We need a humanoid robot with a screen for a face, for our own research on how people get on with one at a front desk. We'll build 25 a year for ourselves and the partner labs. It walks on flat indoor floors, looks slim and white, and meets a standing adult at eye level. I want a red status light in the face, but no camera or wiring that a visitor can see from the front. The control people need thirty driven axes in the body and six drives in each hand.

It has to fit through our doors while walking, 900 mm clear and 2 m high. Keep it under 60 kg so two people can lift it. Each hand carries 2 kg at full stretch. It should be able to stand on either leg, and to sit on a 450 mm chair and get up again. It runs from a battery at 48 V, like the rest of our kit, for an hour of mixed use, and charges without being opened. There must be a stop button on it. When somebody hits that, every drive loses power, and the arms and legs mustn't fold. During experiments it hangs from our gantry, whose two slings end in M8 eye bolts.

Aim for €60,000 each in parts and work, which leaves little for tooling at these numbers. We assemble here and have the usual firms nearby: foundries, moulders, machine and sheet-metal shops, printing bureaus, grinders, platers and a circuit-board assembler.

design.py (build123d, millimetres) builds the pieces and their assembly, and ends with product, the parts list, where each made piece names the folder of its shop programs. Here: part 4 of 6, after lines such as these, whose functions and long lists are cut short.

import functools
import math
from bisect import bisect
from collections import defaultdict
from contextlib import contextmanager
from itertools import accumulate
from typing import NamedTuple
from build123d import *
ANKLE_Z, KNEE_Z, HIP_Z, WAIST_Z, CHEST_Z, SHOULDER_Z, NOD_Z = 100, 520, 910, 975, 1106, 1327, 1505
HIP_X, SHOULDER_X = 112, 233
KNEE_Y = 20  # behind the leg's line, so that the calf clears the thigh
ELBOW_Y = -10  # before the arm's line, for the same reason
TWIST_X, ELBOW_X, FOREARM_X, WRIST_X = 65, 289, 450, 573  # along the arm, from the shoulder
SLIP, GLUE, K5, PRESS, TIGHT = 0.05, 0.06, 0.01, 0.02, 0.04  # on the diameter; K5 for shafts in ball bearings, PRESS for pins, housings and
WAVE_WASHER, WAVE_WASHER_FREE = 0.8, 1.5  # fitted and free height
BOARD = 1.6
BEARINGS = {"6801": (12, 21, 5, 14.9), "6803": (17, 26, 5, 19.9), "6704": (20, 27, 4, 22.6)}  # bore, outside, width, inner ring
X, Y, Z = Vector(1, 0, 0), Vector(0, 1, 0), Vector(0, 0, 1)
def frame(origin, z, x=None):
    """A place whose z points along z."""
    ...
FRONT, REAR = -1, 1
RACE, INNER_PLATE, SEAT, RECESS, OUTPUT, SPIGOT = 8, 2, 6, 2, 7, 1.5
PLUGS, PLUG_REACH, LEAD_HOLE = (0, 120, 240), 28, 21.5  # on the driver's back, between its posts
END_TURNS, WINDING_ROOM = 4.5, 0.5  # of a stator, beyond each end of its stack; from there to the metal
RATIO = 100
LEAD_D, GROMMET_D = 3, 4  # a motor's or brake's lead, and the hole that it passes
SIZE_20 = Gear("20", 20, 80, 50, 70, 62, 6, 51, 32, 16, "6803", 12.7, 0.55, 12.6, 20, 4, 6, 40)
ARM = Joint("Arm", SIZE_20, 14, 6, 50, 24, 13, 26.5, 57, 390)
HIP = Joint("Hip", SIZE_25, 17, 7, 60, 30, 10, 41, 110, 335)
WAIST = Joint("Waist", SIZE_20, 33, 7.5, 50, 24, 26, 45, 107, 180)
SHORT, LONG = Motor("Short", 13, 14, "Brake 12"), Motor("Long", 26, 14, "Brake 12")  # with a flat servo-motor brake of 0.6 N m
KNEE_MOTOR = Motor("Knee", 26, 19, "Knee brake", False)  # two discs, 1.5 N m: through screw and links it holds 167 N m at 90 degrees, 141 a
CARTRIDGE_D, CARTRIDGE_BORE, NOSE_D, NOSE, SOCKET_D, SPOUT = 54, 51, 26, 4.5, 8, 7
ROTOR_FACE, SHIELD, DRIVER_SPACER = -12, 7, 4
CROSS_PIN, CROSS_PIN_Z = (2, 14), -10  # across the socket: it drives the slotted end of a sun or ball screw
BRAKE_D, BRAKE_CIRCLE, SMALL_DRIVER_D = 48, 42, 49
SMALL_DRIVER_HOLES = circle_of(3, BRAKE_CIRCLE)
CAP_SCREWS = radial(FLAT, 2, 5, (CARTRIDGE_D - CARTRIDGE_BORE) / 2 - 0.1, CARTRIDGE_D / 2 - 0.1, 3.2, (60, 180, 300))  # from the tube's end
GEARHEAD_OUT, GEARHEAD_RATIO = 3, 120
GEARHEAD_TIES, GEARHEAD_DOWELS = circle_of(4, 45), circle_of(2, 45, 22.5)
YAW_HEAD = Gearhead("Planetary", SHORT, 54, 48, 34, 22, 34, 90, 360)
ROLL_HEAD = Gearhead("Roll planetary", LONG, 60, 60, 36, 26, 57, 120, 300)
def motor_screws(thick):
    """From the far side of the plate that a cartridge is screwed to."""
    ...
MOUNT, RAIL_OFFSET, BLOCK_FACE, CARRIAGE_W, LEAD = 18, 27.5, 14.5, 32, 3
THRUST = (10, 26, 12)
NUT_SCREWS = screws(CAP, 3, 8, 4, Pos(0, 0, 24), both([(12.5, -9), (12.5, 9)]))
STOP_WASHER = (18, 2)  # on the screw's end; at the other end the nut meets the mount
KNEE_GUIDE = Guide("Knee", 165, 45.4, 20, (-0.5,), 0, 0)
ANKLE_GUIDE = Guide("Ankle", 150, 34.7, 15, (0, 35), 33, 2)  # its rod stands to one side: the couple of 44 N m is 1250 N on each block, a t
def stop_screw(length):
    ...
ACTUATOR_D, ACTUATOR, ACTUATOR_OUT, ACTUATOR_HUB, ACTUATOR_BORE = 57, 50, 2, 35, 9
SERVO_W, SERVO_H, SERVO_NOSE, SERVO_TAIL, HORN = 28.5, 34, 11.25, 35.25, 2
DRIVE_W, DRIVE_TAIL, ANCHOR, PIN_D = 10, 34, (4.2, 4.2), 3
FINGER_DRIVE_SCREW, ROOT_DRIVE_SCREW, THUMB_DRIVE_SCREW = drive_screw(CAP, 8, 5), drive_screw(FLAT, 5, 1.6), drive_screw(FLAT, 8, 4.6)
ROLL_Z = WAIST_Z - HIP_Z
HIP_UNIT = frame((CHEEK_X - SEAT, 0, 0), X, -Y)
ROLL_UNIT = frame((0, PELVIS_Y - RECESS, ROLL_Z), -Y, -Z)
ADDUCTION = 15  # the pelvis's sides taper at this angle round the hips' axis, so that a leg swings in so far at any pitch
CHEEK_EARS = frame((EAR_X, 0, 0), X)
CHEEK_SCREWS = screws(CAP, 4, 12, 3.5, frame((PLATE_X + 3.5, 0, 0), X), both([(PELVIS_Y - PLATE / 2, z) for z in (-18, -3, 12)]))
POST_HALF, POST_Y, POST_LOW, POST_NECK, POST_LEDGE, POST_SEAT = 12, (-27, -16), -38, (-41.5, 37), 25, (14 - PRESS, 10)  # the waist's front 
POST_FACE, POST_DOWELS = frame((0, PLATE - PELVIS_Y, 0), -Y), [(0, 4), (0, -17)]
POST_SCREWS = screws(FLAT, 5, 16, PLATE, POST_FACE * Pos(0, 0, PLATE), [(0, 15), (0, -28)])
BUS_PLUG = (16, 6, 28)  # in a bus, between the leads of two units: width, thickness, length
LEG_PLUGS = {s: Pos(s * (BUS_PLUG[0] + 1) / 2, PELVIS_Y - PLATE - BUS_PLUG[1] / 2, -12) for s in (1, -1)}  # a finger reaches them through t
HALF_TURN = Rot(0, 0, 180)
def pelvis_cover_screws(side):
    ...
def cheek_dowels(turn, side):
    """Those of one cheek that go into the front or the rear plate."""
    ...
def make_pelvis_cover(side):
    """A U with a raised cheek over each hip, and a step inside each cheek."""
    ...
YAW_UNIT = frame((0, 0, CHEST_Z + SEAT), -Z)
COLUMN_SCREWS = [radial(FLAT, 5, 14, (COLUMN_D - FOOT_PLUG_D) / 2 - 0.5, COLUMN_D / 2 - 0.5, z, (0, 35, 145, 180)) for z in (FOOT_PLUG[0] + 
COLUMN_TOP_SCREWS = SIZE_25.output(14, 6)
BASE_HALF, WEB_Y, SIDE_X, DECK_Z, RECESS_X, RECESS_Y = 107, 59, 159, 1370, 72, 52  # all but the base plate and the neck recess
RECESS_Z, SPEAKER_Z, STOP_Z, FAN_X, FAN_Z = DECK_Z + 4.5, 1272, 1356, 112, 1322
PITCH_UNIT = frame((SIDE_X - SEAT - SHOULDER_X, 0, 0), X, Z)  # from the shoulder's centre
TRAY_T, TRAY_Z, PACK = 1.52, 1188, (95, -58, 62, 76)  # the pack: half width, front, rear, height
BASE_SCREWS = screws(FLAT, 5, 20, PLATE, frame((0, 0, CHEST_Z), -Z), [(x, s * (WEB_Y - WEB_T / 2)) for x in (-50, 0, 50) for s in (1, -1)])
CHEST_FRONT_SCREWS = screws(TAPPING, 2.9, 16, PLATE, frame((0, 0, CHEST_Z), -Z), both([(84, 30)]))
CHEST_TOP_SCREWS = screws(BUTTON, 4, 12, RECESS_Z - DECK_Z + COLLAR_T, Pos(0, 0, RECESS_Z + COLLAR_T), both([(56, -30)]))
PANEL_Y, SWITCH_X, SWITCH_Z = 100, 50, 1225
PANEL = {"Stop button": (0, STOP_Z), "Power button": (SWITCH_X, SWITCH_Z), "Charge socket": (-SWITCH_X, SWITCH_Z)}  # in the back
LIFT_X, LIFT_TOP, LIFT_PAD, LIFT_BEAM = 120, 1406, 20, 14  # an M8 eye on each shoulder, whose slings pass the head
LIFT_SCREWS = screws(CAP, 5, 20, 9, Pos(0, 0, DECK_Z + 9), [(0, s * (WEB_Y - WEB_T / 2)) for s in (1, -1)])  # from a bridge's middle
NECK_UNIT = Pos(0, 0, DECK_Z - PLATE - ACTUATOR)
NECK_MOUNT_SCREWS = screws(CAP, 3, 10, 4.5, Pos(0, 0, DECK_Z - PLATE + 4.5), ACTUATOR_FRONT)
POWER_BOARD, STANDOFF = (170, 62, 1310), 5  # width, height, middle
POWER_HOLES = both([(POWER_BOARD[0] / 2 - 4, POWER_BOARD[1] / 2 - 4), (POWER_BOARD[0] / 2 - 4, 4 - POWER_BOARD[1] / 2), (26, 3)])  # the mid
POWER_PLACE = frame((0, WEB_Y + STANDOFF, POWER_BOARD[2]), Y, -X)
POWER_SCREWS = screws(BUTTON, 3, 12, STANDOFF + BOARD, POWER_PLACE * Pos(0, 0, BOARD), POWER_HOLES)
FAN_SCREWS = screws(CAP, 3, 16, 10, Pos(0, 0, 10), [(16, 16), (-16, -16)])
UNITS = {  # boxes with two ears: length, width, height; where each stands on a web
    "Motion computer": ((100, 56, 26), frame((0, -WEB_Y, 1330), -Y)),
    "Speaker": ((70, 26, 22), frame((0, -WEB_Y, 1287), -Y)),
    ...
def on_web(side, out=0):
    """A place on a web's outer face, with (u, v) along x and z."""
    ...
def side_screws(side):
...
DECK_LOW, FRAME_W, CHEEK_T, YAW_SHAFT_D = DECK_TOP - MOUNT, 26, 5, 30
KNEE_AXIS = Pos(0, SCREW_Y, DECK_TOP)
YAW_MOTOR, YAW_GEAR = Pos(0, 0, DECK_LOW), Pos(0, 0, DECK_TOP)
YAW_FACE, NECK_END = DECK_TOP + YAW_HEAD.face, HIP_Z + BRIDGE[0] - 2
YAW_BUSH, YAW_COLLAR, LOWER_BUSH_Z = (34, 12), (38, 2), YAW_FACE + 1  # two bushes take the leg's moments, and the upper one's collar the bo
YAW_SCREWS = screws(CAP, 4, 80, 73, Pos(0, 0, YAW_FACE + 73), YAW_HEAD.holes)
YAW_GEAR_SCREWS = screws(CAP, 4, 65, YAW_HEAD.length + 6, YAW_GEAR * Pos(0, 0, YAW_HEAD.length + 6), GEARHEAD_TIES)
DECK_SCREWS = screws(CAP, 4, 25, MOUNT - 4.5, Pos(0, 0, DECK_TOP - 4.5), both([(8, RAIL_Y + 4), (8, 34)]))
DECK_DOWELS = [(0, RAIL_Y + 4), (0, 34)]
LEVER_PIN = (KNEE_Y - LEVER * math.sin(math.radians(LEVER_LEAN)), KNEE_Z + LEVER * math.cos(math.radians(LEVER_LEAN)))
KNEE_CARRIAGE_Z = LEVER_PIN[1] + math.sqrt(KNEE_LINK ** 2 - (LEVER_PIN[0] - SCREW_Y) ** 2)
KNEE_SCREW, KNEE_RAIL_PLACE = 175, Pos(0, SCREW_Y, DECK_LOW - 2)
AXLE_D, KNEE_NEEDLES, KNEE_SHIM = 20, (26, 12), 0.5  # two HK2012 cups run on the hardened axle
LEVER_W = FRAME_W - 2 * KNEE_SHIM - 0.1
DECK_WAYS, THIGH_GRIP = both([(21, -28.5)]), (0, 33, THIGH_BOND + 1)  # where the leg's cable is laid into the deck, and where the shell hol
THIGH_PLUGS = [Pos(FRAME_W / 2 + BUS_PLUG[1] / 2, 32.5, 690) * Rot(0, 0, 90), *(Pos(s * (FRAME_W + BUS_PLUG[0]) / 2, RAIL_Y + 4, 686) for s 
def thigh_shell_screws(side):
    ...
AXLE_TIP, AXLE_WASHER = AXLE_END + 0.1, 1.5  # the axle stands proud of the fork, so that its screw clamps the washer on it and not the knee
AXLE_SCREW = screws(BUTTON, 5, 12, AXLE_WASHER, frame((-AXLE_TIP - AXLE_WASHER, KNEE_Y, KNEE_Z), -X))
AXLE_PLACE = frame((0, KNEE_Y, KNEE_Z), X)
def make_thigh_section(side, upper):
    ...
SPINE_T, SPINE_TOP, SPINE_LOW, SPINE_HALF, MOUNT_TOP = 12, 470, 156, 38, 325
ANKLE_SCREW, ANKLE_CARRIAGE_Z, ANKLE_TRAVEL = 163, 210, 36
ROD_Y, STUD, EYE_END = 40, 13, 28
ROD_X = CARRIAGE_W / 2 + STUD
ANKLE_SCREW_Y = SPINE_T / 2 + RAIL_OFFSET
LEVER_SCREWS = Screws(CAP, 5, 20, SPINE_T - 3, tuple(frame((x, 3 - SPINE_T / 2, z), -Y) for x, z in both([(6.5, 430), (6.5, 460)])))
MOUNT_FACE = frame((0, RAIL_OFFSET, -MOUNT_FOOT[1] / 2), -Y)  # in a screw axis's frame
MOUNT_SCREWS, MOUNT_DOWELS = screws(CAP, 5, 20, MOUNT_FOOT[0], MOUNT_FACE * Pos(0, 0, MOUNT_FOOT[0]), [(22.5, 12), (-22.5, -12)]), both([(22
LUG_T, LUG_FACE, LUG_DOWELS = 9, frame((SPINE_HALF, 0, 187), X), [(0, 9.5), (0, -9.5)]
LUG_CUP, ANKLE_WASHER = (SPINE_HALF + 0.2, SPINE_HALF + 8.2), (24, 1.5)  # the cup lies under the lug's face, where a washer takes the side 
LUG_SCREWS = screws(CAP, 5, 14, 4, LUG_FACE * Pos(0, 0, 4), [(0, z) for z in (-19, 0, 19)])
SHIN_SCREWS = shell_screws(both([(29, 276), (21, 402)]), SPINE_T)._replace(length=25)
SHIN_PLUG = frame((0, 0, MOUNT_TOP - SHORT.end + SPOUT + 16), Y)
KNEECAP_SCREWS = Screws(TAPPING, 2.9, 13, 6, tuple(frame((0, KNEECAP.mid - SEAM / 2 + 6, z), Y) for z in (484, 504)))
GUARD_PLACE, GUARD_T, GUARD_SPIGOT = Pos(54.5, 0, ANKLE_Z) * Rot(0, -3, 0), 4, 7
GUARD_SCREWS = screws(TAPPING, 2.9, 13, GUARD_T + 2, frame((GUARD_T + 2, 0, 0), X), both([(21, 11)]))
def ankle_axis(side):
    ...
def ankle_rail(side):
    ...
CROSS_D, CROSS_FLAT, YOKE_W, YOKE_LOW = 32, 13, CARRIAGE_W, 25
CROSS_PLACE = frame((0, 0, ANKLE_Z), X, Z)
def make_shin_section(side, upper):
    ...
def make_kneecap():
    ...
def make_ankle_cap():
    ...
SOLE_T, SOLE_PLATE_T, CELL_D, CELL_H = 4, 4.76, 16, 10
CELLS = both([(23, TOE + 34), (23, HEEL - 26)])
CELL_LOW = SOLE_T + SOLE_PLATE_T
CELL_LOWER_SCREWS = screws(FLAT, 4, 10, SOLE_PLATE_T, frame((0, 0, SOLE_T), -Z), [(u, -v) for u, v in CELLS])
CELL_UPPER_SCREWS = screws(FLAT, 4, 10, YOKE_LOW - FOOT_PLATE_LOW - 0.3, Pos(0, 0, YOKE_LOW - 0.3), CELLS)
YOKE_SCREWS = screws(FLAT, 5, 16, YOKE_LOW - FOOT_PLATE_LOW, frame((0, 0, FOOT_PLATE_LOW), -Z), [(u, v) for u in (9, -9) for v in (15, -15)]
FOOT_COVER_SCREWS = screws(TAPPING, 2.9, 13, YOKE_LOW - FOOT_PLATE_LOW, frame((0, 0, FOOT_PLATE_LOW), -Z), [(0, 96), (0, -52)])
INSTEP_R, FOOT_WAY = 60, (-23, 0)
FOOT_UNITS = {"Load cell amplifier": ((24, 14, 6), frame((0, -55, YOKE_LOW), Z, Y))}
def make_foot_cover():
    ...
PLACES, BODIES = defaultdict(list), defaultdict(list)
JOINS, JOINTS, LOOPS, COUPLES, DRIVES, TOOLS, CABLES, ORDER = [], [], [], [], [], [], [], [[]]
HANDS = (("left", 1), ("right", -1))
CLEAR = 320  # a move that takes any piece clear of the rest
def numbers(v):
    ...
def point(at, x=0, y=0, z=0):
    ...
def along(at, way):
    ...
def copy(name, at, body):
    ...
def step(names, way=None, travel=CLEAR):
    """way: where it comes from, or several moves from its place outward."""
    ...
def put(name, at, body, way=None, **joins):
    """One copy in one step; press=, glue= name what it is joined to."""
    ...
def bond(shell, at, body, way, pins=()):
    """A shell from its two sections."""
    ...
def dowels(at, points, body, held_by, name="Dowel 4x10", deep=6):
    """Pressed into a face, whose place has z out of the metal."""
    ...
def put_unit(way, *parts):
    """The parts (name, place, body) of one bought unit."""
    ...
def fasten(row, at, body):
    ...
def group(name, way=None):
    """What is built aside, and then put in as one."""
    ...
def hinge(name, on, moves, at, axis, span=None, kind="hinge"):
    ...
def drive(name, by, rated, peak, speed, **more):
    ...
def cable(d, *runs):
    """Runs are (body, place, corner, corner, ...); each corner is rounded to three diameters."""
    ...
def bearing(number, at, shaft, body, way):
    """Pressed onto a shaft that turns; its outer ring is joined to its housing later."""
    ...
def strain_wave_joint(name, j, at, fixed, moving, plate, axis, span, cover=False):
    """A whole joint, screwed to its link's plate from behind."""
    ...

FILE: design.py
def cartridge(name, m, at, fixed):
    """A motor cartridge, from behind. Gives its stator, rotor and shaft."""
    rotor, front, rear, shield_at = f"{name} rotor", along(at, Z), along(at, -Z), at * Pos(0, 0, m.shield)
    stack_at, brake_at, width = at * Pos(0, 0, ROTOR_FACE - m.stack), shield_at * Pos(0, 0, -SHIELD), BEARINGS["6801"][2]
    with group(f"{name} cartridge", rear):
        tube = put(f"{m.name} cartridge tube", at, fixed)
        stator = put(f"Stator 50x{m.stack}", stack_at, fixed, rear, glue=tube)
        with group(f"{name} shaft", rear):
            shaft = put(f"{m.name} cartridge shaft", at, rotor)
            put("Cross pin", at * frame((-CROSS_PIN[1] / 2, 0, CROSS_PIN_Z), X), rotor, along(at, X), press=shaft)
            magnets = put(f"Rotor 50x{m.stack}", stack_at, rotor, front, glue=shaft)
            rings = [bearing("6801", place * Pos(0, 0, -width), (shaft, rotor), fixed, way) for place, way in ((at * Pos(0, 0, -1.5), front), (shield_at, rear))]
        with group(f"{name} shield", rear):
            shield = put("Cartridge shield", shield_at, fixed, glue=tube)
            put("Wave washer 6801", shield_at * Pos(0, 0, -width - WAVE_WASHER), fixed, front)
            put("Lead grommet 7", brake_at * Pos(-BRAKE_CIRCLE / 2, 0), fixed, rear, press=shield)
        _, hub = put_unit(rear, (f"{m.brake_name} coil", brake_at, fixed), (f"{m.brake_name} disc", brake_at, rotor))
        put("Encoder magnet", at * Pos(0, 0, m.shaft_end - 1), rotor, rear, glue=shaft)
        step([copy("Driver spacer", at * Pos(u, v, m.board), fixed) for u, v in SMALL_DRIVER_HOLES], rear)
        put("Cartridge driver", at * Pos(0, 0, m.board - BOARD), fixed, rear)
        fasten(m.shield_screws, shield_at, fixed)
        cap = put("Cartridge cap" if m.spout else "Flat cartridge cap", at * Pos(0, 0, m.end), fixed, rear)
        put("Spout grommet" if m.spout else "Cap grommet", at * Pos(0, 0, m.end - SPOUT * m.spout), fixed, rear, press=cap)
        fasten(CAP_SCREWS, at * Pos(0, 0, m.end), fixed)
    JOINS.extend([[rings[0], tube, "glue"], [hub, shaft, "glue"]])
    hinge(rotor, fixed, rotor, at, Z)
    cable(LEAD_D, (fixed, at, (-BRAKE_CIRCLE / 2, 0, m.shield + WINDING_ROOM), (-BRAKE_CIRCLE / 2, 0, m.board)))
    for lead in PAIR:
        cable(1.5, (fixed, brake_at * Rot(0, 0, -60), (20, lead, -m.brake), (20, lead, -m.brake - DRIVER_SPACER)))
    return stator, magnets, shaft


def planetary_joint(name, h, at, plate, thick, fixed, moving, sense, span):
    """A cartridge and a reducer on the two faces of a plate; at: the cartridge's face."""
    stator, magnets, shaft = cartridge(name, h.motor, at, fixed)
    fasten(motor_screws(thick), at, fixed)
    gear = at * Pos(0, 0, thick)
    dowels(gear, GEARHEAD_DOWELS, fixed, plate)
    _, carrier, sun = put_unit(along(at, Z), (f"{h.name} ring", gear, fixed), (f"{h.name} carrier", gear, moving), (f"Planetary sun {thick}", gear, f"{name} rotor"))
    dowels(gear * Pos(0, 0, h.face), h.dowels, moving, carrier)
    JOINS.append([sun, shaft, "glue"])  # the cross pin drives; a weak retaining compound takes up the play, and lets go for service
    hinge(name, fixed, moving, at, Z * sense, span)
    COUPLES.append({"follows": f"{name} rotor", "drive": name, "ratio": sense * GEARHEAD_RATIO, "between": [sun, carrier], "unit": True})
    drive(name, [stator, magnets], h.rated, h.peak, h.speed, brake=True)


def screw_drive(name, m, length, at, fixed, mount):
    """Thrust bearing, ball screw and cartridge on their mount. Gives stator, rotor and screw."""
    rotor, up, seat = f"{name} rotor", along(at, Z), at * Pos(0, 0, -NOSE - THRUST[2])
    inner, outer = put_unit(up, ("Thrust bearing inner", seat, rotor), ("Thrust bearing outer", seat, fixed))
    screw = put(f"Ball screw {length}", at, rotor, along(at, -Z), press=inner)
    put("Lock nut", at * Pos(0, 0, -NOSE), rotor, up)
    stator, magnets, shaft = cartridge(name, m, at * Rot(180, 0, 0), fixed)
    fasten(motor_screws(MOUNT), at * Rot(180, 0, 0), fixed)
    JOINS.extend([[outer, mount, "press"], [screw, shaft, "glue"]])
    return stator, magnets, screw

def carriage(name, guide, axis, drop, fixed, screw, length, span):
    """Runs onto its screw and rail from below; then the stop goes on the screw's end. drop: under the cartridge's face."""
    body, at, down = f"{name} carriage", axis * Pos(0, 0, -drop), along(axis, -Z)
    with group(body, down):
        put(f"{guide.name} carriage", at, body)
        for middle in guide.middles:
            put(f"Rail block {guide.rail}", at * Pos(0, 0, middle), body, along(at, Y))
            fasten(guide.block_screws, at * Pos(0, 0, middle), body)
        nut = put(f"Ball nut {length}", at * Pos(0, 0, guide.nut), body, along(at, Z))
        fasten(NUT_SCREWS, at * Pos(0, 0, guide.nut), body)
    put("Stop washer", axis * Pos(0, 0, -length - STOP_WASHER[1]), f"{name} rotor", down)
    fasten(stop_screw(length), axis, f"{name} rotor")
    hinge(f"{name} slide", fixed, body, at, Z, span, "slide")
    COUPLES.append({"follows": f"{name} rotor", "drive": f"{name} slide", "ratio": 360 / LEAD, "between": [screw, nut], "unit": True})
    return body


def actuator(name, at, fixed, moving, way, axis, span):
    drive(name, put_unit(way, ("Actuator case", at, fixed), ("Actuator output", at, moving)), 5, 14, 360)
    hinge(name, fixed, moving, at, axis, span)


def bore_grommet(at, body, plate):
    """Carries an actuator's bore on through the plate on its output."""
    put("Bore grommet", at * Pos(0, 0, ACTUATOR + ACTUATOR_OUT + 1), body, along(at, Z), press=plate)


def boxes(units, side, body, at=Location()):
    for name, (size, place) in units.items():
        if side is None or place.position.Y * side > 0:
            put(name, at * place, body, along(place, Z))
            fasten(ear_screws(size[0]), at * place, body)


def build_pelvis():
    at, waist = Pos(0, 0, HIP_Z), Pos(0, 0, WAIST_Z)
    front_plate = put("Pelvis front plate", at, "pelvis")
    with group("waist post", Y):
        post = put("Waist post", at, "pelvis")
        put("Needle bearing 10", at * frame((0, POST_Y[1] - POST_SEAT[1], ROLL_Z), Y), "pelvis", Y, press=post)
        dowels(at * POST_FACE, POST_DOWELS, "pelvis", post, "Dowel 5x10")
    fasten(POST_SCREWS, at, "pelvis")

    def tie(turn, side, plate):
        dowels(at * turn * CHEEK_EARS, cheek_dowels(turn, side), "pelvis", plate, "Dowel 4x16", 16)
        fasten(on_side(CHEEK_SCREWS.at(turn), side), at, "pelvis")

    for hand, s in HANDS:
        turn = Location() if s > 0 else HALF_TURN
        with group(f"{hand} cheek", X * s):
            cheek = put("Pelvis cheek", at * turn, "pelvis")
            strain_wave_joint(f"{hand} hip pitch", HIP, hip_unit(s), "pelvis", f"{hand} knuckle", cheek, Z * -s, [-60, 135])
        tie(turn, FRONT, front_plate)
    with group("pelvis rear", Y):
        plate = put("Pelvis rear plate", at, "pelvis")
        strain_wave_joint("waist roll", WAIST, at * ROLL_UNIT, "pelvis", "waist", plate, Z, [-30, 30])
        with group("waist foot", -Y):
            foot = put("Waist foot", waist, "waist")
            put("Waist pin", waist * frame((0, POST_Y[0], 0), Y), "waist", -Y, press=foot)
        fasten(SIZE_20.output(12, 4), at * ROLL_UNIT, "waist")
        for place in LEG_PLUGS.values():
            put("Bus plug", at * place, "pelvis", -Y, glue=plate)
    for turn in (Location(), HALF_TURN):
        tie(turn, REAR, plate)


def close_pelvis():
    """When the trunk and both legs are plugged in."""
    at = Pos(0, 0, HIP_Z)
    for side, name in ((FRONT, "front"), (REAR, "rear")):
        put(f"Pelvis {name} cover", at, "pelvis", Y * side)
        fasten(pelvis_cover_screws(side), at, "pelvis")


def build_chest():
    home, waist = Location(), Pos(0, 0, WAIST_Z)
    with group("trunk", Z):
        base = put("Chest base", home, "chest")
        strain_wave_joint("waist yaw", HIP, YAW_UNIT, "chest", "waist", base, Z, [-90, 90])
        JOINTS[-2].update(on="waist", moves="chest")
        COUPLES[-1]["ratio"] = RATIO
        with group("chest front", Z):
            put("Chest front web", home, "chest")
            boxes(UNITS, FRONT, "chest")
        fasten(on_side(BASE_SCREWS, FRONT), home, "chest")
        for hand, s in HANDS:
            with group(f"{hand} chest side", Y):
                side = put("Chest side", home if s > 0 else HALF_TURN, "chest")
                strain_wave_joint(f"{hand} shoulder pitch", ARM, arm_place(s) * PITCH_UNIT, "chest", f"{hand} shoulder", side, Z * -s, [-60, 180])
        fasten(side_screws(FRONT), home, "chest")
        with group("deck", Y):
            put("Chest deck", home, "chest")
            actuator("neck yaw", NECK_UNIT, "chest", "neck", -Z, Z, [-80, 80])
            fasten(NECK_MOUNT_SCREWS, home, "chest")
        fasten(deck_screws(FRONT), home, "chest")
        with group("chest rear", Y):
            put("Chest rear web", home, "chest")
            boxes(UNITS, REAR, "chest")
        for row in (on_side(BASE_SCREWS, REAR), side_screws(REAR), deck_screws(REAR)):
            fasten(row, home, "chest")
        for s in (1, -1):
            put("Lifting bridge", Pos(s * LIFT_X, 0, 0), "chest", Z)
            fasten(LIFT_SCREWS, Pos(s * LIFT_X, 0, 0), "chest")
        put("Waist column", waist, "waist", -Z)
        fasten(COLUMN_TOP_SCREWS, YAW_UNIT, "waist")
    for row in COLUMN_SCREWS:
        fasten(row, waist, "waist")
    put("Battery tray", home, "chest", [[0, 0, 22], [0, CLEAR, 0]])
    for side in (FRONT, REAR):
        fasten(tray_screws(side), home, "chest")
    step([copy("Board spacer", POWER_PLACE * Pos(u, v, -STANDOFF), "chest") for u, v in POWER_HOLES], list(Y))
    put("Power board", POWER_PLACE, "chest", Y)
    fasten(POWER_SCREWS, home, "chest")
    for s in (1, -1):
        put("Fan", on_web(REAR)(s * FAN_X, FAN_Z), "chest", Y)
        fasten(FAN_SCREWS, on_web(REAR)(s * FAN_X, FAN_Z), "chest")
    put("Battery pack", home, "chest", Y)
    fasten(PACK_SCREWS, home, "chest")
    with group("chest front", -Y):
        middle = put("Chest front middle", home, "chest")
        for hand, _ in HANDS:
            put(f"Chest front {hand}", home, "chest", Y, glue=middle)
    fasten(CHEST_FRONT_SCREWS, home, "chest")
    with group("chest back", Y):
        middle = put("Chest rear middle", home, "chest")
        for hand, _ in HANDS:
            put(f"Chest rear {hand}", home, "chest", -Y, glue=middle)
        for name, (x, z) in PANEL.items():
            put(name, frame((x, PANEL_Y, z), Y), "chest", Y)
            put("Panel nut", frame((x, PANEL_Y - 10, z), Y), "chest", -Y)
    fasten(CHEST_REAR_SCREWS, home, "chest")
    put("Neck collar", home, "chest", Z)
    fasten(CHEST_TOP_SCREWS, home, "chest")


def build_head():
    home = Location()
    bore_grommet(NECK_UNIT, "neck", put("Neck column", home, "neck", Z))
    fasten(NECK_SCREWS, home, "neck")
    bracket = put("Neck bracket", home, "neck", Z)
    fasten(NECK_PLUG_SCREWS, home, "neck")
    put("Bore grommet", NOD_UNIT * Rot(180, 0, 0), "neck", -X, press=bracket)
    actuator("neck pitch", NOD_UNIT, "neck", "head", X, Z, [-30, 30])
    fasten(NOD_MOUNT_SCREWS, home, "neck")
    bore_grommet(NOD_UNIT, "head", put("Head bracket", home, "head", X))
    fasten(NOD_SCREWS, home, "head")
    put("Head carrier", home, "head", -Y)
    fasten(CARRIER_SCREWS, home, "head")
    for name, row in (("Display", DISPLAY_SCREWS), ("Camera", CAMERA_SCREWS)):
        put(name, home, "head", -Y)
        fasten(row, home, "head")
    boxes(HEAD_UNITS, None, "head")
    with group("face", -Y):
        rim = bond("Head rim", home, "head", Z, HEAD_PINS[FRONT])
        window = put("Face window", home, "head", Y, glue=rim)
        eye = frame((EYE[0], LENS_Y, EYE[1]), -Y)
        put("Eye lamp", eye * Pos(0, 0, -LAMP_T), "head", Y, glue=put("Eye lens", eye, "head", -Y, glue=window))
    with group("head back", Y):
        bond("Head rear", home, "head", Z, HEAD_PINS[REAR])
    fasten(HEAD_SCREWS, home, "head")


def arm_place(s):
    return Pos(s * SHOULDER_X, 0, SHOULDER_Z) * Rot(0, 0 if s > 0 else 180, 0)


def build_arm(hand, s):
    at, out = arm_place(s), X * s
    shoulder, bracket, upper, fore = (f"{hand} {n}" for n in ("shoulder", "arm root", "upper arm", "forearm"))
    yoke = put("Shoulder yoke", at, shoulder, out)
    fasten(STUB_SCREWS, at, shoulder)
    strain_wave_joint(f"{hand} shoulder roll", ARM, at * SHOULDER_UNIT, shoulder, bracket, yoke, Z * -s, [-100, 60])
    put("Shoulder drum", at * DRUM_PLACE, shoulder, -Y)
    fasten(DRUM_SCREWS, at, shoulder)
    with group(f"{hand} upper arm", Y):
        put("Arm bracket", at, bracket)
        put(f"Shoulder cap {hand}", at, bracket, -out)
        fasten(SHOULDER_CAP_SCREWS, at, bracket)
        with group(f"{hand} arm tube", out):
            tube = put("Arm tube", at * TWIST_UNIT, upper)
            strain_wave_joint(f"{hand} arm twist", ARM, at * TWIST_UNIT, upper, bracket, tube, Z, [-90, 90])
            JOINTS[-2].update(on=bracket, moves=upper)
            COUPLES[-1]["ratio"] = RATIO
        fasten(SIZE_20.output(12, 4), at * TWIST_UNIT, bracket)
    fasten(SIZE_20.output(12, 4), at * SHOULDER_UNIT, bracket)
    plate = put("Elbow bracket", at, upper, out)
    fasten(TUBE_SCREWS, at, upper)
    strain_wave_joint(f"{hand} elbow", ARM, at * ELBOW_UNIT, upper, fore, plate, -Z, [0, 130], True)
    with group(f"{hand} forearm", along(at, Z)):
        put("Forearm bracket", at, fore)
        actuator(f"{hand} forearm twist", at * FOREARM_UNIT, fore, f"{hand} wrist", out, Z, [-90, 90])
        fasten(FOREARM_MOUNT_SCREWS, at, fore)
    fasten(ELBOW_SCREWS, at, fore)
    for link, body, row in (("Upper arm", upper, UPPER_ARM_SCREWS), ("Forearm", fore, FOREARM_SCREWS)):
        put(f"{link} front shell", at, body, -Y)
        put(f"{link} rear shell", at, body, Y)
        fasten(row, at, body)


def hand_place(s):
    return Pos(s * (SHOULDER_X + WRIST_X), 0, SHOULDER_Z) * Rot(0, 0, 0 if s > 0 else 180)


def finger_drive(kind, at, case, hub, way, bar=X):
    """bar: across the bars of its hub."""
    return put_unit(way, (kind, at, case), (f"{kind} hub", at * frame((0, 0, 0), Y, bar), hub))


def bushed_link(name, length, at, body, way):
    with group(body, way):
        link = put(name, at, body)
        for x in (0, length):
            put(f"{name} bush", at * Pos(x, 0), body, along(at, Z), press=link)


def build_hand(hand, s):
    at, out = hand_place(s), X * s
    wrist, crank, link, gimbal, palm = (f"{hand} {n}" for n in ("wrist", "wrist crank", "wrist link", "gimbal", "palm"))
    front, up = along(at, -Y), along(at, Z)
    with group(f"{hand} wrist frame", out):
        fork = put("Wrist frame", at, wrist)
        for way in (1, -1):
            put("Wrist bush", at * frame((0, way * FORK_Y, 0), Y * way), wrist, along(at, Y * way), press=fork)
    bore_grommet(arm_place(s) * FOREARM_UNIT, wrist, fork)
    fasten(WRIST_SCREWS, at, wrist)
    with group(f"{hand} pitch servo", up):
        servo = put_unit(None, ("Servo case", at * PITCH_SERVO, wrist), ("Servo horn", at * PITCH_SERVO, crank))
        put("Wrist crank", at * PITCH_SERVO, crank, front)
        fasten(CRANK_SCREWS, at, crank)
        bushed_link("Wrist link", -CRANK_X, at * frame((CRANK_X, -GIMBAL_Y - 0.2, CRANK), -Y), link, front)
        put("Wrist link pin", at * frame((CRANK_X, -GIMBAL_Y, CRANK), -Y), crank, front)
    fasten(PITCH_SERVO_SCREWS, at, wrist)
    with group(f"{hand} gimbal", out):
        put("Wrist gimbal", at, gimbal)
        drive(f"{hand} wrist yaw", put_unit(out, ("Servo horn", at, gimbal), ("Servo case", at, palm)), 3, 6, 400)
        for row in GIMBAL_SCREWS:
            fasten(row, at, gimbal)
    for way in (1, -1):
        put("Wrist trunnion", at * frame((0, way * TRUNNION_Y, 0), Y * way), gimbal, along(at, Y * way))
    put("Wrist link pin", at * frame((0, -GIMBAL_Y, CRANK), -Y), gimbal, front)
    put("Wrist sleeve", at, wrist, out)
    fasten(SLEEVE_SCREWS, at, wrist)
    hinge(f"{hand} wrist pitch", wrist, gimbal, at, Y, [-60, 60])
    hinge(f"{hand} wrist yaw", gimbal, palm, at, Z, [-30, 30])
    hinge(crank, wrist, crank, at * Pos(CRANK_X, 0, 0), Y, [-60, 60])
    hinge(link, crank, link, at * Pos(CRANK_X, -GIMBAL_Y - 1.7, CRANK), Y)
    LOOPS.append({"between": [link, gimbal], "at": point(at, 0, -GIMBAL_Y - 1.7, CRANK), "axis": along(at, Y)})
    drive(crank, servo, 3, 6, 400)
    with group(f"{hand} hand", out):
        body = put(f"Palm {hand}", at, palm)
        for k, finger in enumerate(("index", "middle", "ring", "little")):
            root, name = at * knuckle(k, -s), f"{hand} {finger}"
            tip_at, tip, rod = root * Pos(PHALANX, 0, 0), f"{name} tip", f"{name} link"
            with group(name, out):
                made = finger_drive("Finger drive", root, palm, name, None)
                put("Finger link", root * frame((ANCHOR[0], -5.5, ANCHOR[1]), -Y, (PHALANX, 0, -2 * ANCHOR[1])), rod, front)
                with group(tip, along(at, Y)):
                    end = put("Fingertip", tip_at, tip)
                    put("Fingertip pin", tip_at * frame((ANCHOR[0], -7.2, -ANCHOR[1]), Y), tip, front, press=end)
                phalanx = put("Phalanx", root, name, up)
                pins = [put("Finger pin", place * frame((0, -10, 0), Y), name, front, press=phalanx) for place in (root, tip_at)]
            fasten(FINGER_DRIVE_SCREW, root, palm)
            JOINS.append([pins[0], made[1], "press"])
            hinge(name, palm, name, root, Y, [0, 80])
            hinge(tip, name, tip, tip_at, Y, [0, 85])
            hinge(rod, palm, rod, root * Pos(ANCHOR[0], -6.3, ANCHOR[1]), Y)
            LOOPS.append({"between": [rod, tip], "at": point(tip_at, ANCHOR[0], -6.3, -ANCHOR[1]), "axis": along(at, Y)})
            drive(name, made, 0.5, 1.2, 120)
        root, bend, base, thumb = at * thumb_root(-s), at * thumb_knuckle(-s), f"{hand} thumb base", f"{hand} thumb"
        with group(base, -Y):
            swing = finger_drive("Thumb drive", root, palm, base, None, Z)
            fork = put(f"Thumb base {hand}", at * Pos(thumb_root(-s).position), base, -Y)
            put("Thumb pin", root * frame((0, -8, 0), Y), base, out, press=fork)
            JOINS.append([BODIES[base][-1], swing[1], "press"])
        fasten(ROOT_DRIVE_SCREW, root, palm)
        with group(thumb, -Y):
            put("Thumb", bend, thumb)
            flex = finger_drive("Thumb drive", bend, thumb, base, -out)
            fasten(THUMB_DRIVE_SCREW, bend, thumb)
        JOINS.append([put("Thumb pin", bend * frame((0, -8, 0), Y), base, -Z, press=fork), flex[1], "press"])
        hinge(base, palm, base, Pos(root.position), X, [0, 75])
        hinge(thumb, base, thumb, Pos(bend.position), Z * -s, [0, 55])
        drive(base, swing, 0.5, 1.2, 120)
        drive(thumb, flex[::-1], 0.5, 1.2, 120)
    for row in palm_screws():
        fasten(row, at, palm)
    TOOLS.append({"on": body, "at": point(at, 75, 0, -30), "payload_kg": 2})


def knee_travel(bend):
    lean = math.radians(LEVER_LEAN + bend)
    return KNEE_Z + LEVER * math.cos(lean) + math.sqrt(KNEE_LINK ** 2 - (KNEE_Y - LEVER * math.sin(lean) - SCREW_Y) ** 2) - KNEE_CARRIAGE_Z


def build_leg(hand, s):
    at, hip = Pos(s * HIP_X, 0, 0), Pos(s * HIP_X, 0, HIP_Z)
    fork, thigh, shin, cross, foot = (f"{hand} {n}" for n in ("fork", "thigh", "shin", "cross", "foot"))
    deck = put("Thigh deck", at, thigh)
    for x, y in DECK_WAYS:
        put("Deck grommet", at * Pos(x, y, DECK_LOW), thigh, Z, press=deck)
    stator, magnets, screw = screw_drive(f"{hand} knee", KNEE_MOTOR, KNEE_SCREW, at * KNEE_AXIS, thigh, deck)
    planetary_joint(f"{hand} hip yaw", YAW_HEAD, at * YAW_MOTOR, deck, MOUNT, thigh, fork, -1, [-45, 45])
    JOINTS[-1].update(on=fork, moves=thigh, axis=list(Z))
    dowels(at * frame((0, 0, DECK_LOW), -Z), [(u, -v) for u, v in DECK_DOWELS], thigh, deck)
    with group(f"{hand} thigh frame", -Z):
        spar = put("Thigh frame", at, thigh)
        put(f"Rail {KNEE_GUIDE.rail}", at * KNEE_RAIL_PLACE, thigh, -Y)
        fasten(KNEE_GUIDE.rail_screws, at * KNEE_RAIL_PLACE, thigh)
    fasten(DECK_SCREWS, at, thigh)
    for place in THIGH_PLUGS:
        put("Bus plug", at * place, thigh, X * math.copysign(1, place.position.X), glue=spar)
    with group(f"{hand} thigh neck", Z):
        neck = put("Thigh neck", at, thigh)
        put("Yaw bush", at * Pos(0, 0, LOWER_BUSH_Z), thigh, -Z, press=neck)
    fasten(YAW_GEAR_SCREWS, at, thigh)
    put("Yaw collar bush", at * Pos(0, 0, NECK_END), thigh, Z, press=neck)
    dowels(hip * Pos(0, 0, BRIDGE[0] + 1), YAW_HEAD.dowels, fork, put("Yaw shaft", at, fork, Z))
    dowels(hip * FORK_END, FORK_ARM_DOWELS, fork, put("Hip fork", hip, fork, Z))
    fasten(YAW_SCREWS, at, fork)
    slider = carriage(f"{hand} knee", KNEE_GUIDE, at * KNEE_AXIS, DECK_TOP - KNEE_CARRIAGE_Z, thigh, screw, KNEE_SCREW, [round(knee_travel(150), 2), 0])

    with group(f"{hand} shin", -Z):
        spine = put("Shin spine", at, shin)
        knee = at * AXLE_PLACE
        dowels(at * ankle_axis(FRONT) * MOUNT_FACE, MOUNT_DOWELS, shin, spine, "Dowel 5x24", SPINE_T + 6)
        put("Bus plug", at * SHIN_PLUG, shin, -Y, glue=spine)
        with group(f"{hand} knee lever", Y):
            lever = put("Knee lever", at, shin)
            for side in (1, -1):
                face = at * frame((side * LEVER_W / 2, KNEE_Y, KNEE_Z), X * side)
                put("Needle bearing 20", face * Pos(0, 0, -KNEE_NEEDLES[1]), shin, X * side, press=lever)
                put("Knee shim", face * Pos(0, 0, SLIP), thigh, X * side)
        fasten(LEVER_SCREWS, at, shin)
        ankle_drives = {}
        for side, name in ((FRONT, "front"), (REAR, "rear")):
            axis = at * ankle_axis(side)
            put(f"Rail {ANKLE_GUIDE.rail}", at * ankle_rail(side), shin, Y * side)
            fasten(ANKLE_GUIDE.rail_screws, at * ankle_rail(side), shin)
            with group(f"{hand} {name} ankle drive", Y * side):
                ankle_drives[side] = screw_drive(f"{hand} ankle {name}", SHORT, ANKLE_SCREW, axis, shin, put("Ankle mount", axis, shin))
            fasten(MOUNT_SCREWS, axis, shin)
            carriage(f"{hand} ankle {name}", ANKLE_GUIDE, axis, MOUNT_TOP - ANKLE_CARRIAGE_Z, shin, ankle_drives[side][2], ANKLE_SCREW, [-ANKLE_TRAVEL, ANKLE_TRAVEL])
        for side, turn in ((1, Location()), (-1, HALF_TURN)):
            dowels(at * turn * LUG_FACE, LUG_DOWELS, shin, spine)
            with group(f"{hand} lug {side}", X * side):
                lug = put("Ankle lug", at * turn, shin)
                put("Needle bearing 12", at * turn * frame((LUG_CUP[0], 0, ANKLE_Z), X), shin, X * -side, press=lug)
                put("Ankle thrust washer", at * turn * frame((SPINE_HALF, 0, ANKLE_Z), -X), shin, X * -side, glue=lug)
            fasten(LUG_SCREWS, at * turn, shin)
            if side == 1:
                with group(f"{hand} cross", -X):
                    block = put("Ankle cross", at * CROSS_PLACE, cross)
                    for way in (1, -1):
                        put("Needle bearing 10", at * frame((0, way * (CROSS_FLAT - 10), ANKLE_Z), Y * way), cross, Y * way, press=block)
                    yoke = put("Foot yoke", at, foot, -Z)
                    put("Dowel 10x60", at * frame((0, -30, ANKLE_Z), Y), foot, -Y, press=yoke)
        for side, name in ((FRONT, "front"), (REAR, "rear")):
            rod, low, high = f"{hand} {name} rod", Vector(s * HIP_X + ROD_X, side * ROD_Y, ANKLE_Z), Vector(s * HIP_X + ROD_X, side * ANKLE_SCREW_Y, ANKLE_CARRIAGE_Z)
            way = (high - low).normalized()
            with group(rod, X):
                put("Ankle rod", frame(low, way), rod)
                for centre, toward, body, kind in ((low, way, foot, ""), (high, -way, f"{hand} ankle {name} carriage", " LH")):
                    put(f"Jam nut{kind}", frame(centre + toward * EYE_END, toward), rod, -toward)
                    put_unit(-toward, (f"Rod eye{kind}", frame(centre, X, toward), rod), (f"Ball stud{kind}", frame(centre, X), body))
            JOINTS.append({"name": rod, "type": "ball", "on": f"{hand} ankle {name} carriage", "moves": rod, "at": numbers(high), "axis": numbers(way), "range": [-12, 12]})
            LOOPS.append({"type": "ball", "between": [rod, foot], "at": numbers(low), "axis": list(X)})
    put("Knee axle", knee, thigh, X, glue=spar)  # a weak retaining compound under its head keeps it from turning
    put("Knee washer", knee * Pos(0, 0, -AXLE_TIP - AXLE_WASHER), thigh, -X)
    fasten(AXLE_SCREW, at, thigh)
    for side, name in ((1, "left"), (-1, "right")):
        link, pin = f"{hand} knee {name} link", (side * CARRIAGE_W / 2, *LEVER_PIN)
        bushed_link("Knee link", KNEE_LINK, at * frame(Vector(pin) + X * (0.2 * side), X * side, (0, SCREW_Y - LEVER_PIN[0], KNEE_CARRIAGE_Z - LEVER_PIN[1])), link, X * side)
        put("Knee link pin", at * frame(pin, X * side), shin, X * side)
        put("Knee link pin", at * frame((pin[0], SCREW_Y, KNEE_CARRIAGE_Z), X * side), slider, X * side)
        hinge(link, slider, link, at * Pos(side * 18.2, SCREW_Y, KNEE_CARRIAGE_Z), X)
        LOOPS.append({"between": [link, shin], "at": point(at, side * 18.2, *LEVER_PIN), "axis": list(X)})
    hinge(f"{hand} knee", thigh, shin, knee, Z, [0, 150])
    hinge(f"{hand} ankle pitch", shin, cross, at * Pos(0, 0, ANKLE_Z), X, [-56, 60])
    # past 22 degrees the foot bends a rubber guard aside, which is drawn straight
    hinge(f"{hand} ankle roll", cross, foot, at * Pos(0, 0, ANKLE_Z), Y, [-30, 30])
    # the lever's arm is 50 from 40 to 90 degrees, 23 with the leg straight, 40 at 120 and 31 at 150; the torques are those at 50
    # a squat past 105 degrees is passed on the motor's peak (73 N m at 150, of 112), and held on the brake (109)
    drive(f"{hand} knee", [stator, magnets], 60, 180, 340, brake=True)
    # both screws work each ankle axis, and share their 715 N (1500 at the drivers' limit) between the two; one motor is named for each
    drive(f"{hand} ankle pitch", list(ankle_drives[FRONT][:2]), 57, 120, 515, brake=True, **{"with": f"{hand} ankle roll"})
    drive(f"{hand} ankle roll", list(ankle_drives[REAR][:2]), 41, 87, 515, brake=True, **{"with": f"{hand} ankle pitch"})

    with group(f"{hand} foot", -Z):
        put("Foot plate", at, foot)
        step([copy("Load cell", at * Pos(u, v, CELL_LOW), foot) for u, v in CELLS], list(-Z))
        fasten(CELL_UPPER_SCREWS, at, foot)
        boxes(FOOT_UNITS, None, foot, at)
        put("Foot cover", at, foot, Z)
        fasten(FOOT_COVER_SCREWS, at, foot)
        plate = put("Sole plate", at, foot, -Z)
        fasten(CELL_LOWER_SCREWS, at, foot)
    fasten(YOKE_SCREWS, at, foot)
    put("Sole", at, foot, -Z, glue=plate)
    with group(f"{hand} shin front", -Y):
        bond("Shin front", at, shin, Y)
        put("Kneecap", at, shin, -Y)
        fasten(KNEECAP_SCREWS, at, shin)
    with group(f"{hand} shin back", Y):
        bond("Shin rear", at, shin, -Y)
    fasten(SHIN_SCREWS, at, shin)
    for side, turn, flap in ((1, Location(), GUARD_PLACE), (-1, HALF_TURN, Pos(-GUARD_PLACE.position.X, 0, ANKLE_Z) * Rot(0, 3, 0) * Pos(-GUARD_T, 0, 0))):
        outward = Vector(along(turn * GUARD_PLACE, X))
        with group(f"{hand} guard {side}", [numbers(outward * 20), [0, -CLEAR, 0]]):
            cap = put("Ankle cap", at * turn * GUARD_PLACE, shin)
            put("Ankle guard", at * flap, shin, -outward, glue=cap)
        fasten(GUARD_SCREWS, at * turn * GUARD_PLACE, shin)
    for side, name in ((FRONT, "front"), (REAR, "rear")):
        with group(f"{hand} thigh {name}", [[0, 0, 3], [0, -CLEAR, 0]] if side == FRONT else Y):
            bond(f"Thigh {name}", at, thigh, Y * -side)
            if side == REAR:
                put("Thigh grommet", at * Pos(THIGH_GRIP), thigh, -Z, press=BODIES[thigh][-1])
        for row in thigh_shell_screws(side):
            fasten(row, at, thigh)


def build_hip(hand, s):
    hip, knuckle_body, fork = Pos(s * HIP_X, 0, HIP_Z), f"{hand} knuckle", f"{hand} fork"
    outboard = hip * Rot(0, 0 if s > 0 else 180, 0)
    plate = put("Hip knuckle", outboard, knuckle_body, X * s)
    fasten(KNUCKLE_SCREWS, outboard, knuckle_body)
    planetary_joint(f"{hand} hip roll", ROLL_HEAD, hip * ROLL_MOTOR, plate, KNUCKLE_T, knuckle_body, fork, s, [-ADDUCTION, 45])
    cap, tube = (f"{name}-{len(PLACES[name])}" for name in ("Cartridge cap", "Long cartridge tube"))
    fasten(ROLL_GEAR_SCREWS, hip, knuckle_body)
    with group(f"{hand} leg", -Y):
        build_leg(hand, s)
    fasten(FORK_SCREWS, hip, fork)
    with group(f"{hand} fork arm", Y):
        arm = put("Hip fork arm", hip, fork)
        place = hip * frame((0, FORK_REAR + 0.5, 0), Y)
        inner, outer = put_unit(-Y, ("Bearing 6803 inner", place, knuckle_body), ("Bearing 6803 outer", place, fork))
    JOINS.extend([[inner, cap, "press"], [outer, arm, "press"]])
    fasten(FORK_ARM_SCREWS, hip, fork)
    seat, way = hip * roll_plug(s), [[0, 0, 10], [0, CLEAR, 0]]
    saddle = put("Plug saddle", seat, knuckle_body, way, glue=tube)
    put("Bus plug", seat * ON_SADDLE, knuckle_body, way, glue=saddle)
    put("Hip guard", hip, fork, Y)
    fasten(HOOD_SCREWS, hip, fork)


# ================================================================ cables
PAIR = (0.9, -0.9)  # the two single wires of a small load, out and back, each side of their lane


def at_plug(j, angle, reach=PLUG_REACH):
    """A point behind a joint's driver, on the line of one of its plugs."""
    return (reach * math.cos(math.radians(angle)), reach * math.sin(math.radians(angle)), j.board - BOARD - 3.4)

def into_bore(j, angle):
    """From a plug to the far side of the cable tube."""
    return at_plug(j, angle, PLUG_REACH - 8), at_plug(j, angle, -2.5 if j.gear == SIZE_20 else -4.2)


def in_spout(m, x, y, out=0):
    """Where a pigtail is soldered to a cartridge's driver, or so far outside its spout."""
    return (x, y, m.end - SPOUT - out if out else m.board - BOARD)


def plug_end(place, end):
    return point(place, z=end * BUS_PLUG[2] / 2)


def hip_unit(s):
    return Pos(0, 0, HIP_Z) * (HIP_UNIT if s > 0 else HALF_TURN * HIP_UNIT * HALF_TURN)


def wire_trunk():
    home, hips, back = Location(), Pos(0, 0, HIP_Z), WEB_Y + STANDOFF
    lane, low, over_yaw = back + BOARD + 5, POWER_BOARD[2] - POWER_BOARD[1] / 2 + 1, TRAY_Z - 4
    top, nod = POWER_BOARD[2] + POWER_BOARD[1] / 2 - 1, NOD_Z - ACTUATOR_D / 2

    def chest(d, *spots):
        cable(d, ("chest", home, *spots))

    def over_the_web(x):
        return (x, lane - 1, top), (x, lane - 1, top + 14), (x, 42, top + 14)

    def head(d, *spots):
        cable(d, ("head", home, *spots))

    for s in (1, -1):
        chest(4, (s * 3.6, PACK[2], 1250), (s * 3.6, 92, 1250), (s * 3.6, 92, low + 7), (s * 3.6, 79, low + 7))  # the pack's two leads
        for lead in PAIR:
            chest(1.5, (s * (FAN_X - 20), lane - 3, FAN_Z - 2 + lead), (s * (POWER_BOARD[0] / 2 - 3), lane - 3, FAN_Z - 2 + lead))
        cable(4, ("chest", home, *over_the_web(s * 47), (s * (SIDE_X - SEAT + at_plug(ARM, 0)[2]), 42, 1350)), ("chest", arm_place(s) * PITCH_UNIT, at_plug(ARM, 240)))
        x, y, _ = LEG_PLUGS[s].position
        cable(5, ("chest", home, (s * 44, lane, low), (s * 44, lane, 1150), (s * 44, 36, 1150), (s * 44, 36, over_yaw), (s * 2.6, 1.6, over_yaw), (s * 2.6, 1.6, 1130)),
              ("waist", home, (s * 2.6, 1.6, 1090), (s * 6, 5, 1030), (s * 6, 5, 1000)), ("pelvis", hips, (s * 6.5, 6, 58), (x, y, 22), plug_end(LEG_PLUGS[s], 1)))
        cable(5, ("pelvis", hips, plug_end(LEG_PLUGS[s], -1), (x, y, -44), (s * 3.2, 14, -44)), ("pelvis", hip_unit(s), at_plug(HIP, 120 if s > 0 else 240)))
    chest(3, *over_the_web(31), (31, 42, 1315))  # converters
    chest(3, *over_the_web(27), (27, 46, 1332), (-30, 47, 1332), (-30, 47, 1315))
    for lead in PAIR:
        for x, z in ((20.5, STOP_Z + 2), (16.5, STOP_Z - 2)):  # the stop button's two channels
            chest(1.5, (0, 74, z + lead), (0, 66, z + lead), (x + lead, 68, z + lead), (x + lead, lane - 1, top))
        chest(1.5, *((x, lane + lead, z) for x, z in ((-95, 1283), (-88, 1283), (-80, 1268), (-65, 1268), (-65, low))))  # brake resistor
        head(1.5, *((x + lead, y, z) for x, y, z in ((-24, -34, 1673), (-24, -34, 1690), (-24, -53, 1690), (-24, -53, 1704), (EYE[0], -53, EYE[1] + 4), (EYE[0], LENS_Y + LAMP_T, EYE[1] + 4))))  # eye lamp
        for s in (1, -1):  # power button and charge socket, each to its plug on the pack
            chest(1.5, *((s * x, y, SWITCH_Z + lead) for x, y in ((SWITCH_X, PANEL_Y - 20), (SWITCH_X, 72), (SWITCH_X + 30, 72), (SWITCH_X + 30, PACK[2]))))
        chest(1.5, (35, -72 + lead, 1287), (45, -72 + lead, 1287), (45, -72 + lead, 1302))  # speaker
    chest(4, *over_the_web(-21), (-36, 18, 1345), (-36, -WEB_Y, 1345))  # motion computer
    chest(2, (0, -45, 1302), (0, -45, 1320), (0, -WEB_Y, 1320))  # inertial unit
    cable(4, ("chest", home, (-24, lane, low), (-24, lane, 1153), (-24, 43, 1153), (-24, 43, 1178.5)), ("chest", YAW_UNIT, at_plug(HIP, 240)))
    cable(4, ("chest", YAW_UNIT, at_plug(HIP, 120, PLUG_REACH - 8), (1, 1, HIP.board - BOARD - 6), (0, 3.4, -20)), ("waist", home, (0, -3.4, 1090), (0, 10, 1000), (0, 10, WAIST_Z), (0, 44, WAIST_Z)),
          ("pelvis", hips * ROLL_UNIT, (0, 0, -30), *into_bore(WAIST, 120)[::-1]))
    x = 2  # the neck actuators' bus and the head's lead lie side by side in the lower actuator's bore
    chest(4, *over_the_web(x), (x, 42, 1294), (x, 0, 1294), (x, 0, 1314))
    cable(4, ("chest", home, (x, 0, 1314), (x, 0, 1330)), ("neck", home, (x, 0, 1420), (x, 0, nod)))
    cable(3, ("chest", home, *over_the_web(-x), (-x, 42, 1294), (-x, 0, 1294), (-x, 0, 1330)),
          ("neck", home, (-x, 0, 1445), (-x, 4, 1462), (-x, 35, 1496), (-52, 35, NOD_Z), (-52, 0, NOD_Z)), ("neck", NOD_UNIT, (0, 0, 12)),
          ("head", home, (52, 0, NOD_Z), (52, 0, 1570), (20, -30, 1596), (20, -30, 1617)))
    head(3, (-20, -30, 1617), (-20, -30, 1596), (-20, DISPLAY[4], 1596))
    head(3, (0, -38, 1673), (0, -38, MICROPHONE_Z - 8))  # microphones and camera, on USB cables
    head(3, (24, -34, 1673), (24, -34, 1690), (24, -53, 1690), (24, -53, CAMERA_Z - CAMERA[1] / 2))


def wire_arm(hand, s):
    at, wrist_at = arm_place(s), hand_place(s)
    shoulder, root, upper, fore, wrist, palm = (f"{hand} {n}" for n in ("shoulder", "arm root", "upper arm", "forearm", "wrist", "palm"))
    pitch, roll, twist, elbow = (at * unit for unit in (PITCH_UNIT, SHOULDER_UNIT, TWIST_UNIT, ELBOW_UNIT))
    groove, behind = OUTPUT + 5.5, at_plug(ARM, 0)[2]
    cable(4, ("chest", pitch, *into_bore(ARM, 120), (1, -2, -30)), (shoulder, pitch, (0, 0, 10)), (shoulder, at, (-46, 0, 0)), (shoulder, roll, (46, 0, behind), at_plug(ARM, 0)))
    cable(4, (shoulder, roll, *into_bore(ARM, 120), (1, -2, -40)), (root, roll, (2.5, 0, -10), (2.5, 0, groove)), (root, at, (CAP_X - 4.5, ROLL_SEAT_Y - SEAT + groove, 0), (CAP_X - 4.5, -2.5, 0)),
          (root, twist, (2.5, 0, -10)), (upper, twist, (-1, 2, -40), *into_bore(ARM, 240)[::-1]))
    cable(4, (upper, twist, at_plug(ARM, 120, 34), (-17, 3, behind)), (upper, at, (176, 17, 0), (204, 10, -32), (225, ELBOW_Y, ELBOW_UNIT.position.Z + behind)), (upper, elbow, at_plug(ARM, 0)))

    def past_the_elbow(y):
        """Two cables leave one plug, and lie side by side."""
        return ((upper, elbow * Rot(0, 0, 120) * Pos(0, y), *into_bore(ARM, 0), (-2, 0, -40)), (fore, elbow * Pos(0, -y), (2.5, 0, -10), (2.5, 0, groove - 0.5), (-49, 0, groove - 0.5)),
                (fore, at, (352, ELBOW_Y + y, 21), (375, ELBOW_Y + y, 0)))

    cable(4, *past_the_elbow(1.9), (fore, at, (389, 0, 0), (FOREARM_FACE + 12, 0, 0)), (wrist, wrist_at, (WRIST_FACE, 0, 0), (CRANK_X - SERVO_TAIL, 0, 0)))  # wrist and hand
    cable(3, *past_the_elbow(-1.8), (fore, at, (FOREARM_FACE, ELBOW_Y - 2, 0)))  # the forearm's actuator
    cable(3, (wrist, wrist_at, (-84, 8, SERVO_W / 2), (-84, 8, 25), (-50, 14, 25), (-24, 18, 9)), (palm, wrist_at, (6, 18, 9), (12, SERVO_W / 2, 9)))
    bend = thumb_knuckle(-s).position
    for lead in PAIR:
        for k in range(4):
            tail = knuckle(k, -s).position - X * DRIVE_TAIL + Z * lead
            cable(1.5, (palm, wrist_at, (SERVO_TAIL, tail.Y / 4, tail.Z), (40, tail.Y / 4, tail.Z), (49, tail.Y, tail.Z), tuple(tail)))
        x, y, z = THUMB_ROOT[0] + lead, *THUMB_ROOT[1:]
        cable(1.5, (palm, wrist_at, (SERVO_TAIL, s * 3, 4 + lead), (x, s * 4, 4 + lead), (x, s * 4, z), (x, -s * (y - DRIVE_TAIL), z)))
        cable(1.5, (palm, wrist_at, (x, -s * 28, z - 6), (x, -s * 28, -33)), (f"{hand} thumb", wrist_at, (bend.X + 11.5 + lead, bend.Y, -33), (bend.X + 11.5 + lead, bend.Y, bend.Z - 5)))


def wire_leg(hand, s):
    at, hip = Pos(s * HIP_X, 0, 0), Pos(s * HIP_X, 0, HIP_Z)
    knuckle_body, thigh, shin, foot = (f"{hand} {n}" for n in ("knuckle", "thigh", "shin", "foot"))
    roll, yaw, knee = hip * ROLL_MOTOR, at * YAW_MOTOR, at * KNEE_AXIS * Rot(180, 0, 0)
    front, rear = (at * ankle_axis(side) * Rot(180, 0, 0) for side in (FRONT, REAR))
    groove, spout = -s * (CARTRIDGE_D / 2 + 2.8), HOOD_FOOT + HOOD_ROOM - 3.5
    (hip_in, hip_out), (knee_in, knee_out), (yaw_in, yaw_out) = ((plug_end(place, 1), plug_end(place, -1)) for place in THIGH_PLUGS)
    (way_x, way_y), over_knee = DECK_WAYS[0], DECK_TOP - KNEE_MOTOR.end + 7
    plug = roll_plug(s) * ON_SADDLE
    x, _, z = plug.position
    cable(5, ("pelvis", hip_unit(s), *into_bore(HIP, 0), (-4, 0, -40)), (knuckle_body, hip_unit(s), (4.2, 0, -12)), (knuckle_body, hip, (groove, -4.2, 0), (groove, 27, 0), (-s * 29, 37.5, z / 2), (x, 48, z), plug_end(plug, -1)))
    cable(5, (knuckle_body, hip, plug_end(plug, 1), (x, 85, z), (x - s, spout, z + 1.5), (0, spout, 2.6)), (knuckle_body, roll, in_spout(LONG, 0, 2.6)))
    cable(5, (knuckle_body, roll, in_spout(LONG, 0, -2.6)), (f"{hand} fork", hip, (0, spout, -2.6), (0, spout, -50), (0, HOOD_FOOT - 2, -80)),
          (thigh, at, (0, 33, 830), (0, 33, 800), (*hip_in[:2], 760), hip_in))
    cable(5, (thigh, at, hip_out, (hip_out[0], hip_out[1], 670), (19, 18, 631)), (thigh, yaw, in_spout(SHORT, 0, -2.6, 14), in_spout(SHORT, 0, -2.6)))
    cable(5, (thigh, yaw, in_spout(SHORT, 0, 2.6), in_spout(SHORT, 0, 2.6, 14)), (thigh, at, (*yaw_out[:2], 631), yaw_out))
    for side, end in ((-1, yaw_in), (1, knee_in)):
        cable(5, (thigh, at, end, (*end[:2], 704), (side * way_x, way_y, DECK_LOW - 2), (side * way_x, way_y, DECK_TOP + 4), (side * 23, -39, 790), (side * 23, -39, over_knee),
                  (side * 2.6, SCREW_Y, over_knee)), (thigh, knee, in_spout(KNEE_MOTOR, side * 2.6, 0)))
    # it lies free from the plug to the spout, and crosses the knee at the axis, so that no bend stretches it
    cable(5, (thigh, at, knee_out, (*knee_out[:2], 655), (20.8, 4, 590), (20.8, 9, 555), (23, KNEE_Y - 2, 534)), (shin, at, (23, KNEE_Y - 2, 506), (23, 13, 492), (20, -12, 472), (0, -ANKLE_SCREW_Y - 2.6, 430)), (shin, front, in_spout(SHORT, 0, 2.6)))
    for unit, end in ((front, -1), (rear, 1)):
        cable(5, (shin, unit, in_spout(SHORT, 0, -2.6), in_spout(SHORT, 0, -2.6, 16)), (shin, at, plug_end(SHIN_PLUG, end)))
    cable(3, (shin, rear, in_spout(SHORT, 3, 2), in_spout(SHORT, 3, 2, 16)), (shin, at, (-31, 20, 414), (-32, 16, 350), (-38, 14, 300), (-38, 14, 230), (-27, 16, 130)),
          (foot, at, (-27, 14, 80), (*FOOT_WAY, 55), (*FOOT_WAY, YOKE_LOW + 2), (-21, -30, YOKE_LOW + 2), (-21, -52, YOKE_LOW + 3), (-7, -52, YOKE_LOW + 3)))
    for x, y in CELLS:
        side, window = math.copysign(1, x), -100 if y < 0 else 44
        way = [(side * 20, -40, YOKE_LOW + 1.5), (side * 20, 34, YOKE_LOW + 1.5)] if y > 0 else [(side * 20, -75, YOKE_LOW + 1.5)]
        cable(1.5, (foot, at, (side * 7, -55, YOKE_LOW + 2), *way, (side * 20, window + math.copysign(8, y), CELL_LOW + 5), (x, y - math.copysign(CELL_D / 2, y), CELL_LOW + 5)))


def build():
    build_pelvis()
    build_chest()
    build_head()
    for hand, s in HANDS:
        build_arm(hand, s)
        build_hand(hand, s)
    for hand, s in HANDS:
        build_hip(hand, s)
    close_pelvis()
    wire_trunk()
    for hand, s in HANDS:
        wire_arm(hand, s)
        wire_leg(hand, s)


def copies(name, part):
    return [at * part for at in PLACES[name]]


if __name__ == "__main__":
    build()
    assembly = Compound(children=[
        *copies("Pelvis front cover", make_pelvis_cover(FRONT)),  # Pelvis front cover
        *copies("Pelvis rear cover", make_pelvis_cover(REAR)),  # Pelvis rear cover
        *copies("Chest front middle", make_chest_section(FRONT, 0)),  # Chest front middle
        *copies("Chest front left", make_chest_section(FRONT, 1)),  # Chest front left
        *copies("Chest front right", make_chest_section(FRONT, -1)),  # Chest front right
        *copies("Head rim lower", make_head_section(FRONT, False)),  # Head rim lower
        *copies("Shin front lower", make_shin_section(FRONT, False)),  # Shin front lower
        *copies("Head rim upper", make_head_section(FRONT, True)),  # Head rim upper
        *copies("Shin front upper", make_shin_section(FRONT, True)),  # Shin front upper
        *copies("Chest rear middle", make_chest_section(REAR, 0)),  # Chest rear middle
        *copies("Chest rear left", make_chest_section(REAR, 1)),  # Chest rear left
        *copies("Chest rear right", make_chest_section(REAR, -1)),  # Chest rear right
        *copies("Head rear lower", make_head_section(REAR, False)),  # Head rear lower
        *copies("Shin rear lower", make_shin_section(REAR, False)),  # Shin rear lower
        *copies("Head rear upper", make_head_section(REAR, True)),  # Head rear upper
        *copies("Shin rear upper", make_shin_section(REAR, True)),  # Shin rear upper
        *copies("Face window", make_face_window()),  # Face window
        *copies("Eye lens", make_eye_lens()),  # Eye lens
        *copies("Upper arm front shell", make_arm_shell(UPPER_ARM, FRONT)),  # Upper arm front shell
        *copies("Upper arm rear shell", make_arm_shell(UPPER_ARM, REAR)),  # Upper arm rear shell
        *copies("Forearm front shell", make_arm_shell(FOREARM, FRONT)),  # Forearm front shell
        *copies("Forearm rear shell", make_arm_shell(FOREARM, REAR)),  # Forearm rear shell
        *copies("Shoulder cap left", make_shoulder_cap(1)),  # Shoulder cap left
        *copies("Palm left", make_palm(-1)),  # Palm left
        *copies("Thumb base left", make_thumb_base(-1)),  # Thumb base left
        *copies("Shoulder cap right", make_shoulder_cap(-1)),  # Shoulder cap right
        *copies("Palm right", make_palm(1)),  # Palm right
        *copies("Thumb base right", make_thumb_base(1)),  # Thumb base right
        *copies("Wrist sleeve", make_wrist_sleeve()),  # Wrist sleeve
        *copies("Phalanx", make_phalanx()),  # Phalanx
        *copies("Fingertip", make_fingertip()),  # Fingertip
        *copies("Thumb", make_thumb()),  # Thumb
        *copies("Kneecap", make_kneecap()),  # Kneecap
        *copies("Ankle cap", make_ankle_cap()),  # Ankle cap
        *copies("Foot cover", make_foot_cover()),  # Foot cover
        *copies("Thigh front lower", make_thigh_section(FRONT, False)),  # Thigh front lower
        *copies("Thigh front upper", make_thigh_section(FRONT, True)),  # Thigh front upper
        *copies("Chest front web", make_chest_web(FRONT)),  # Chest front web
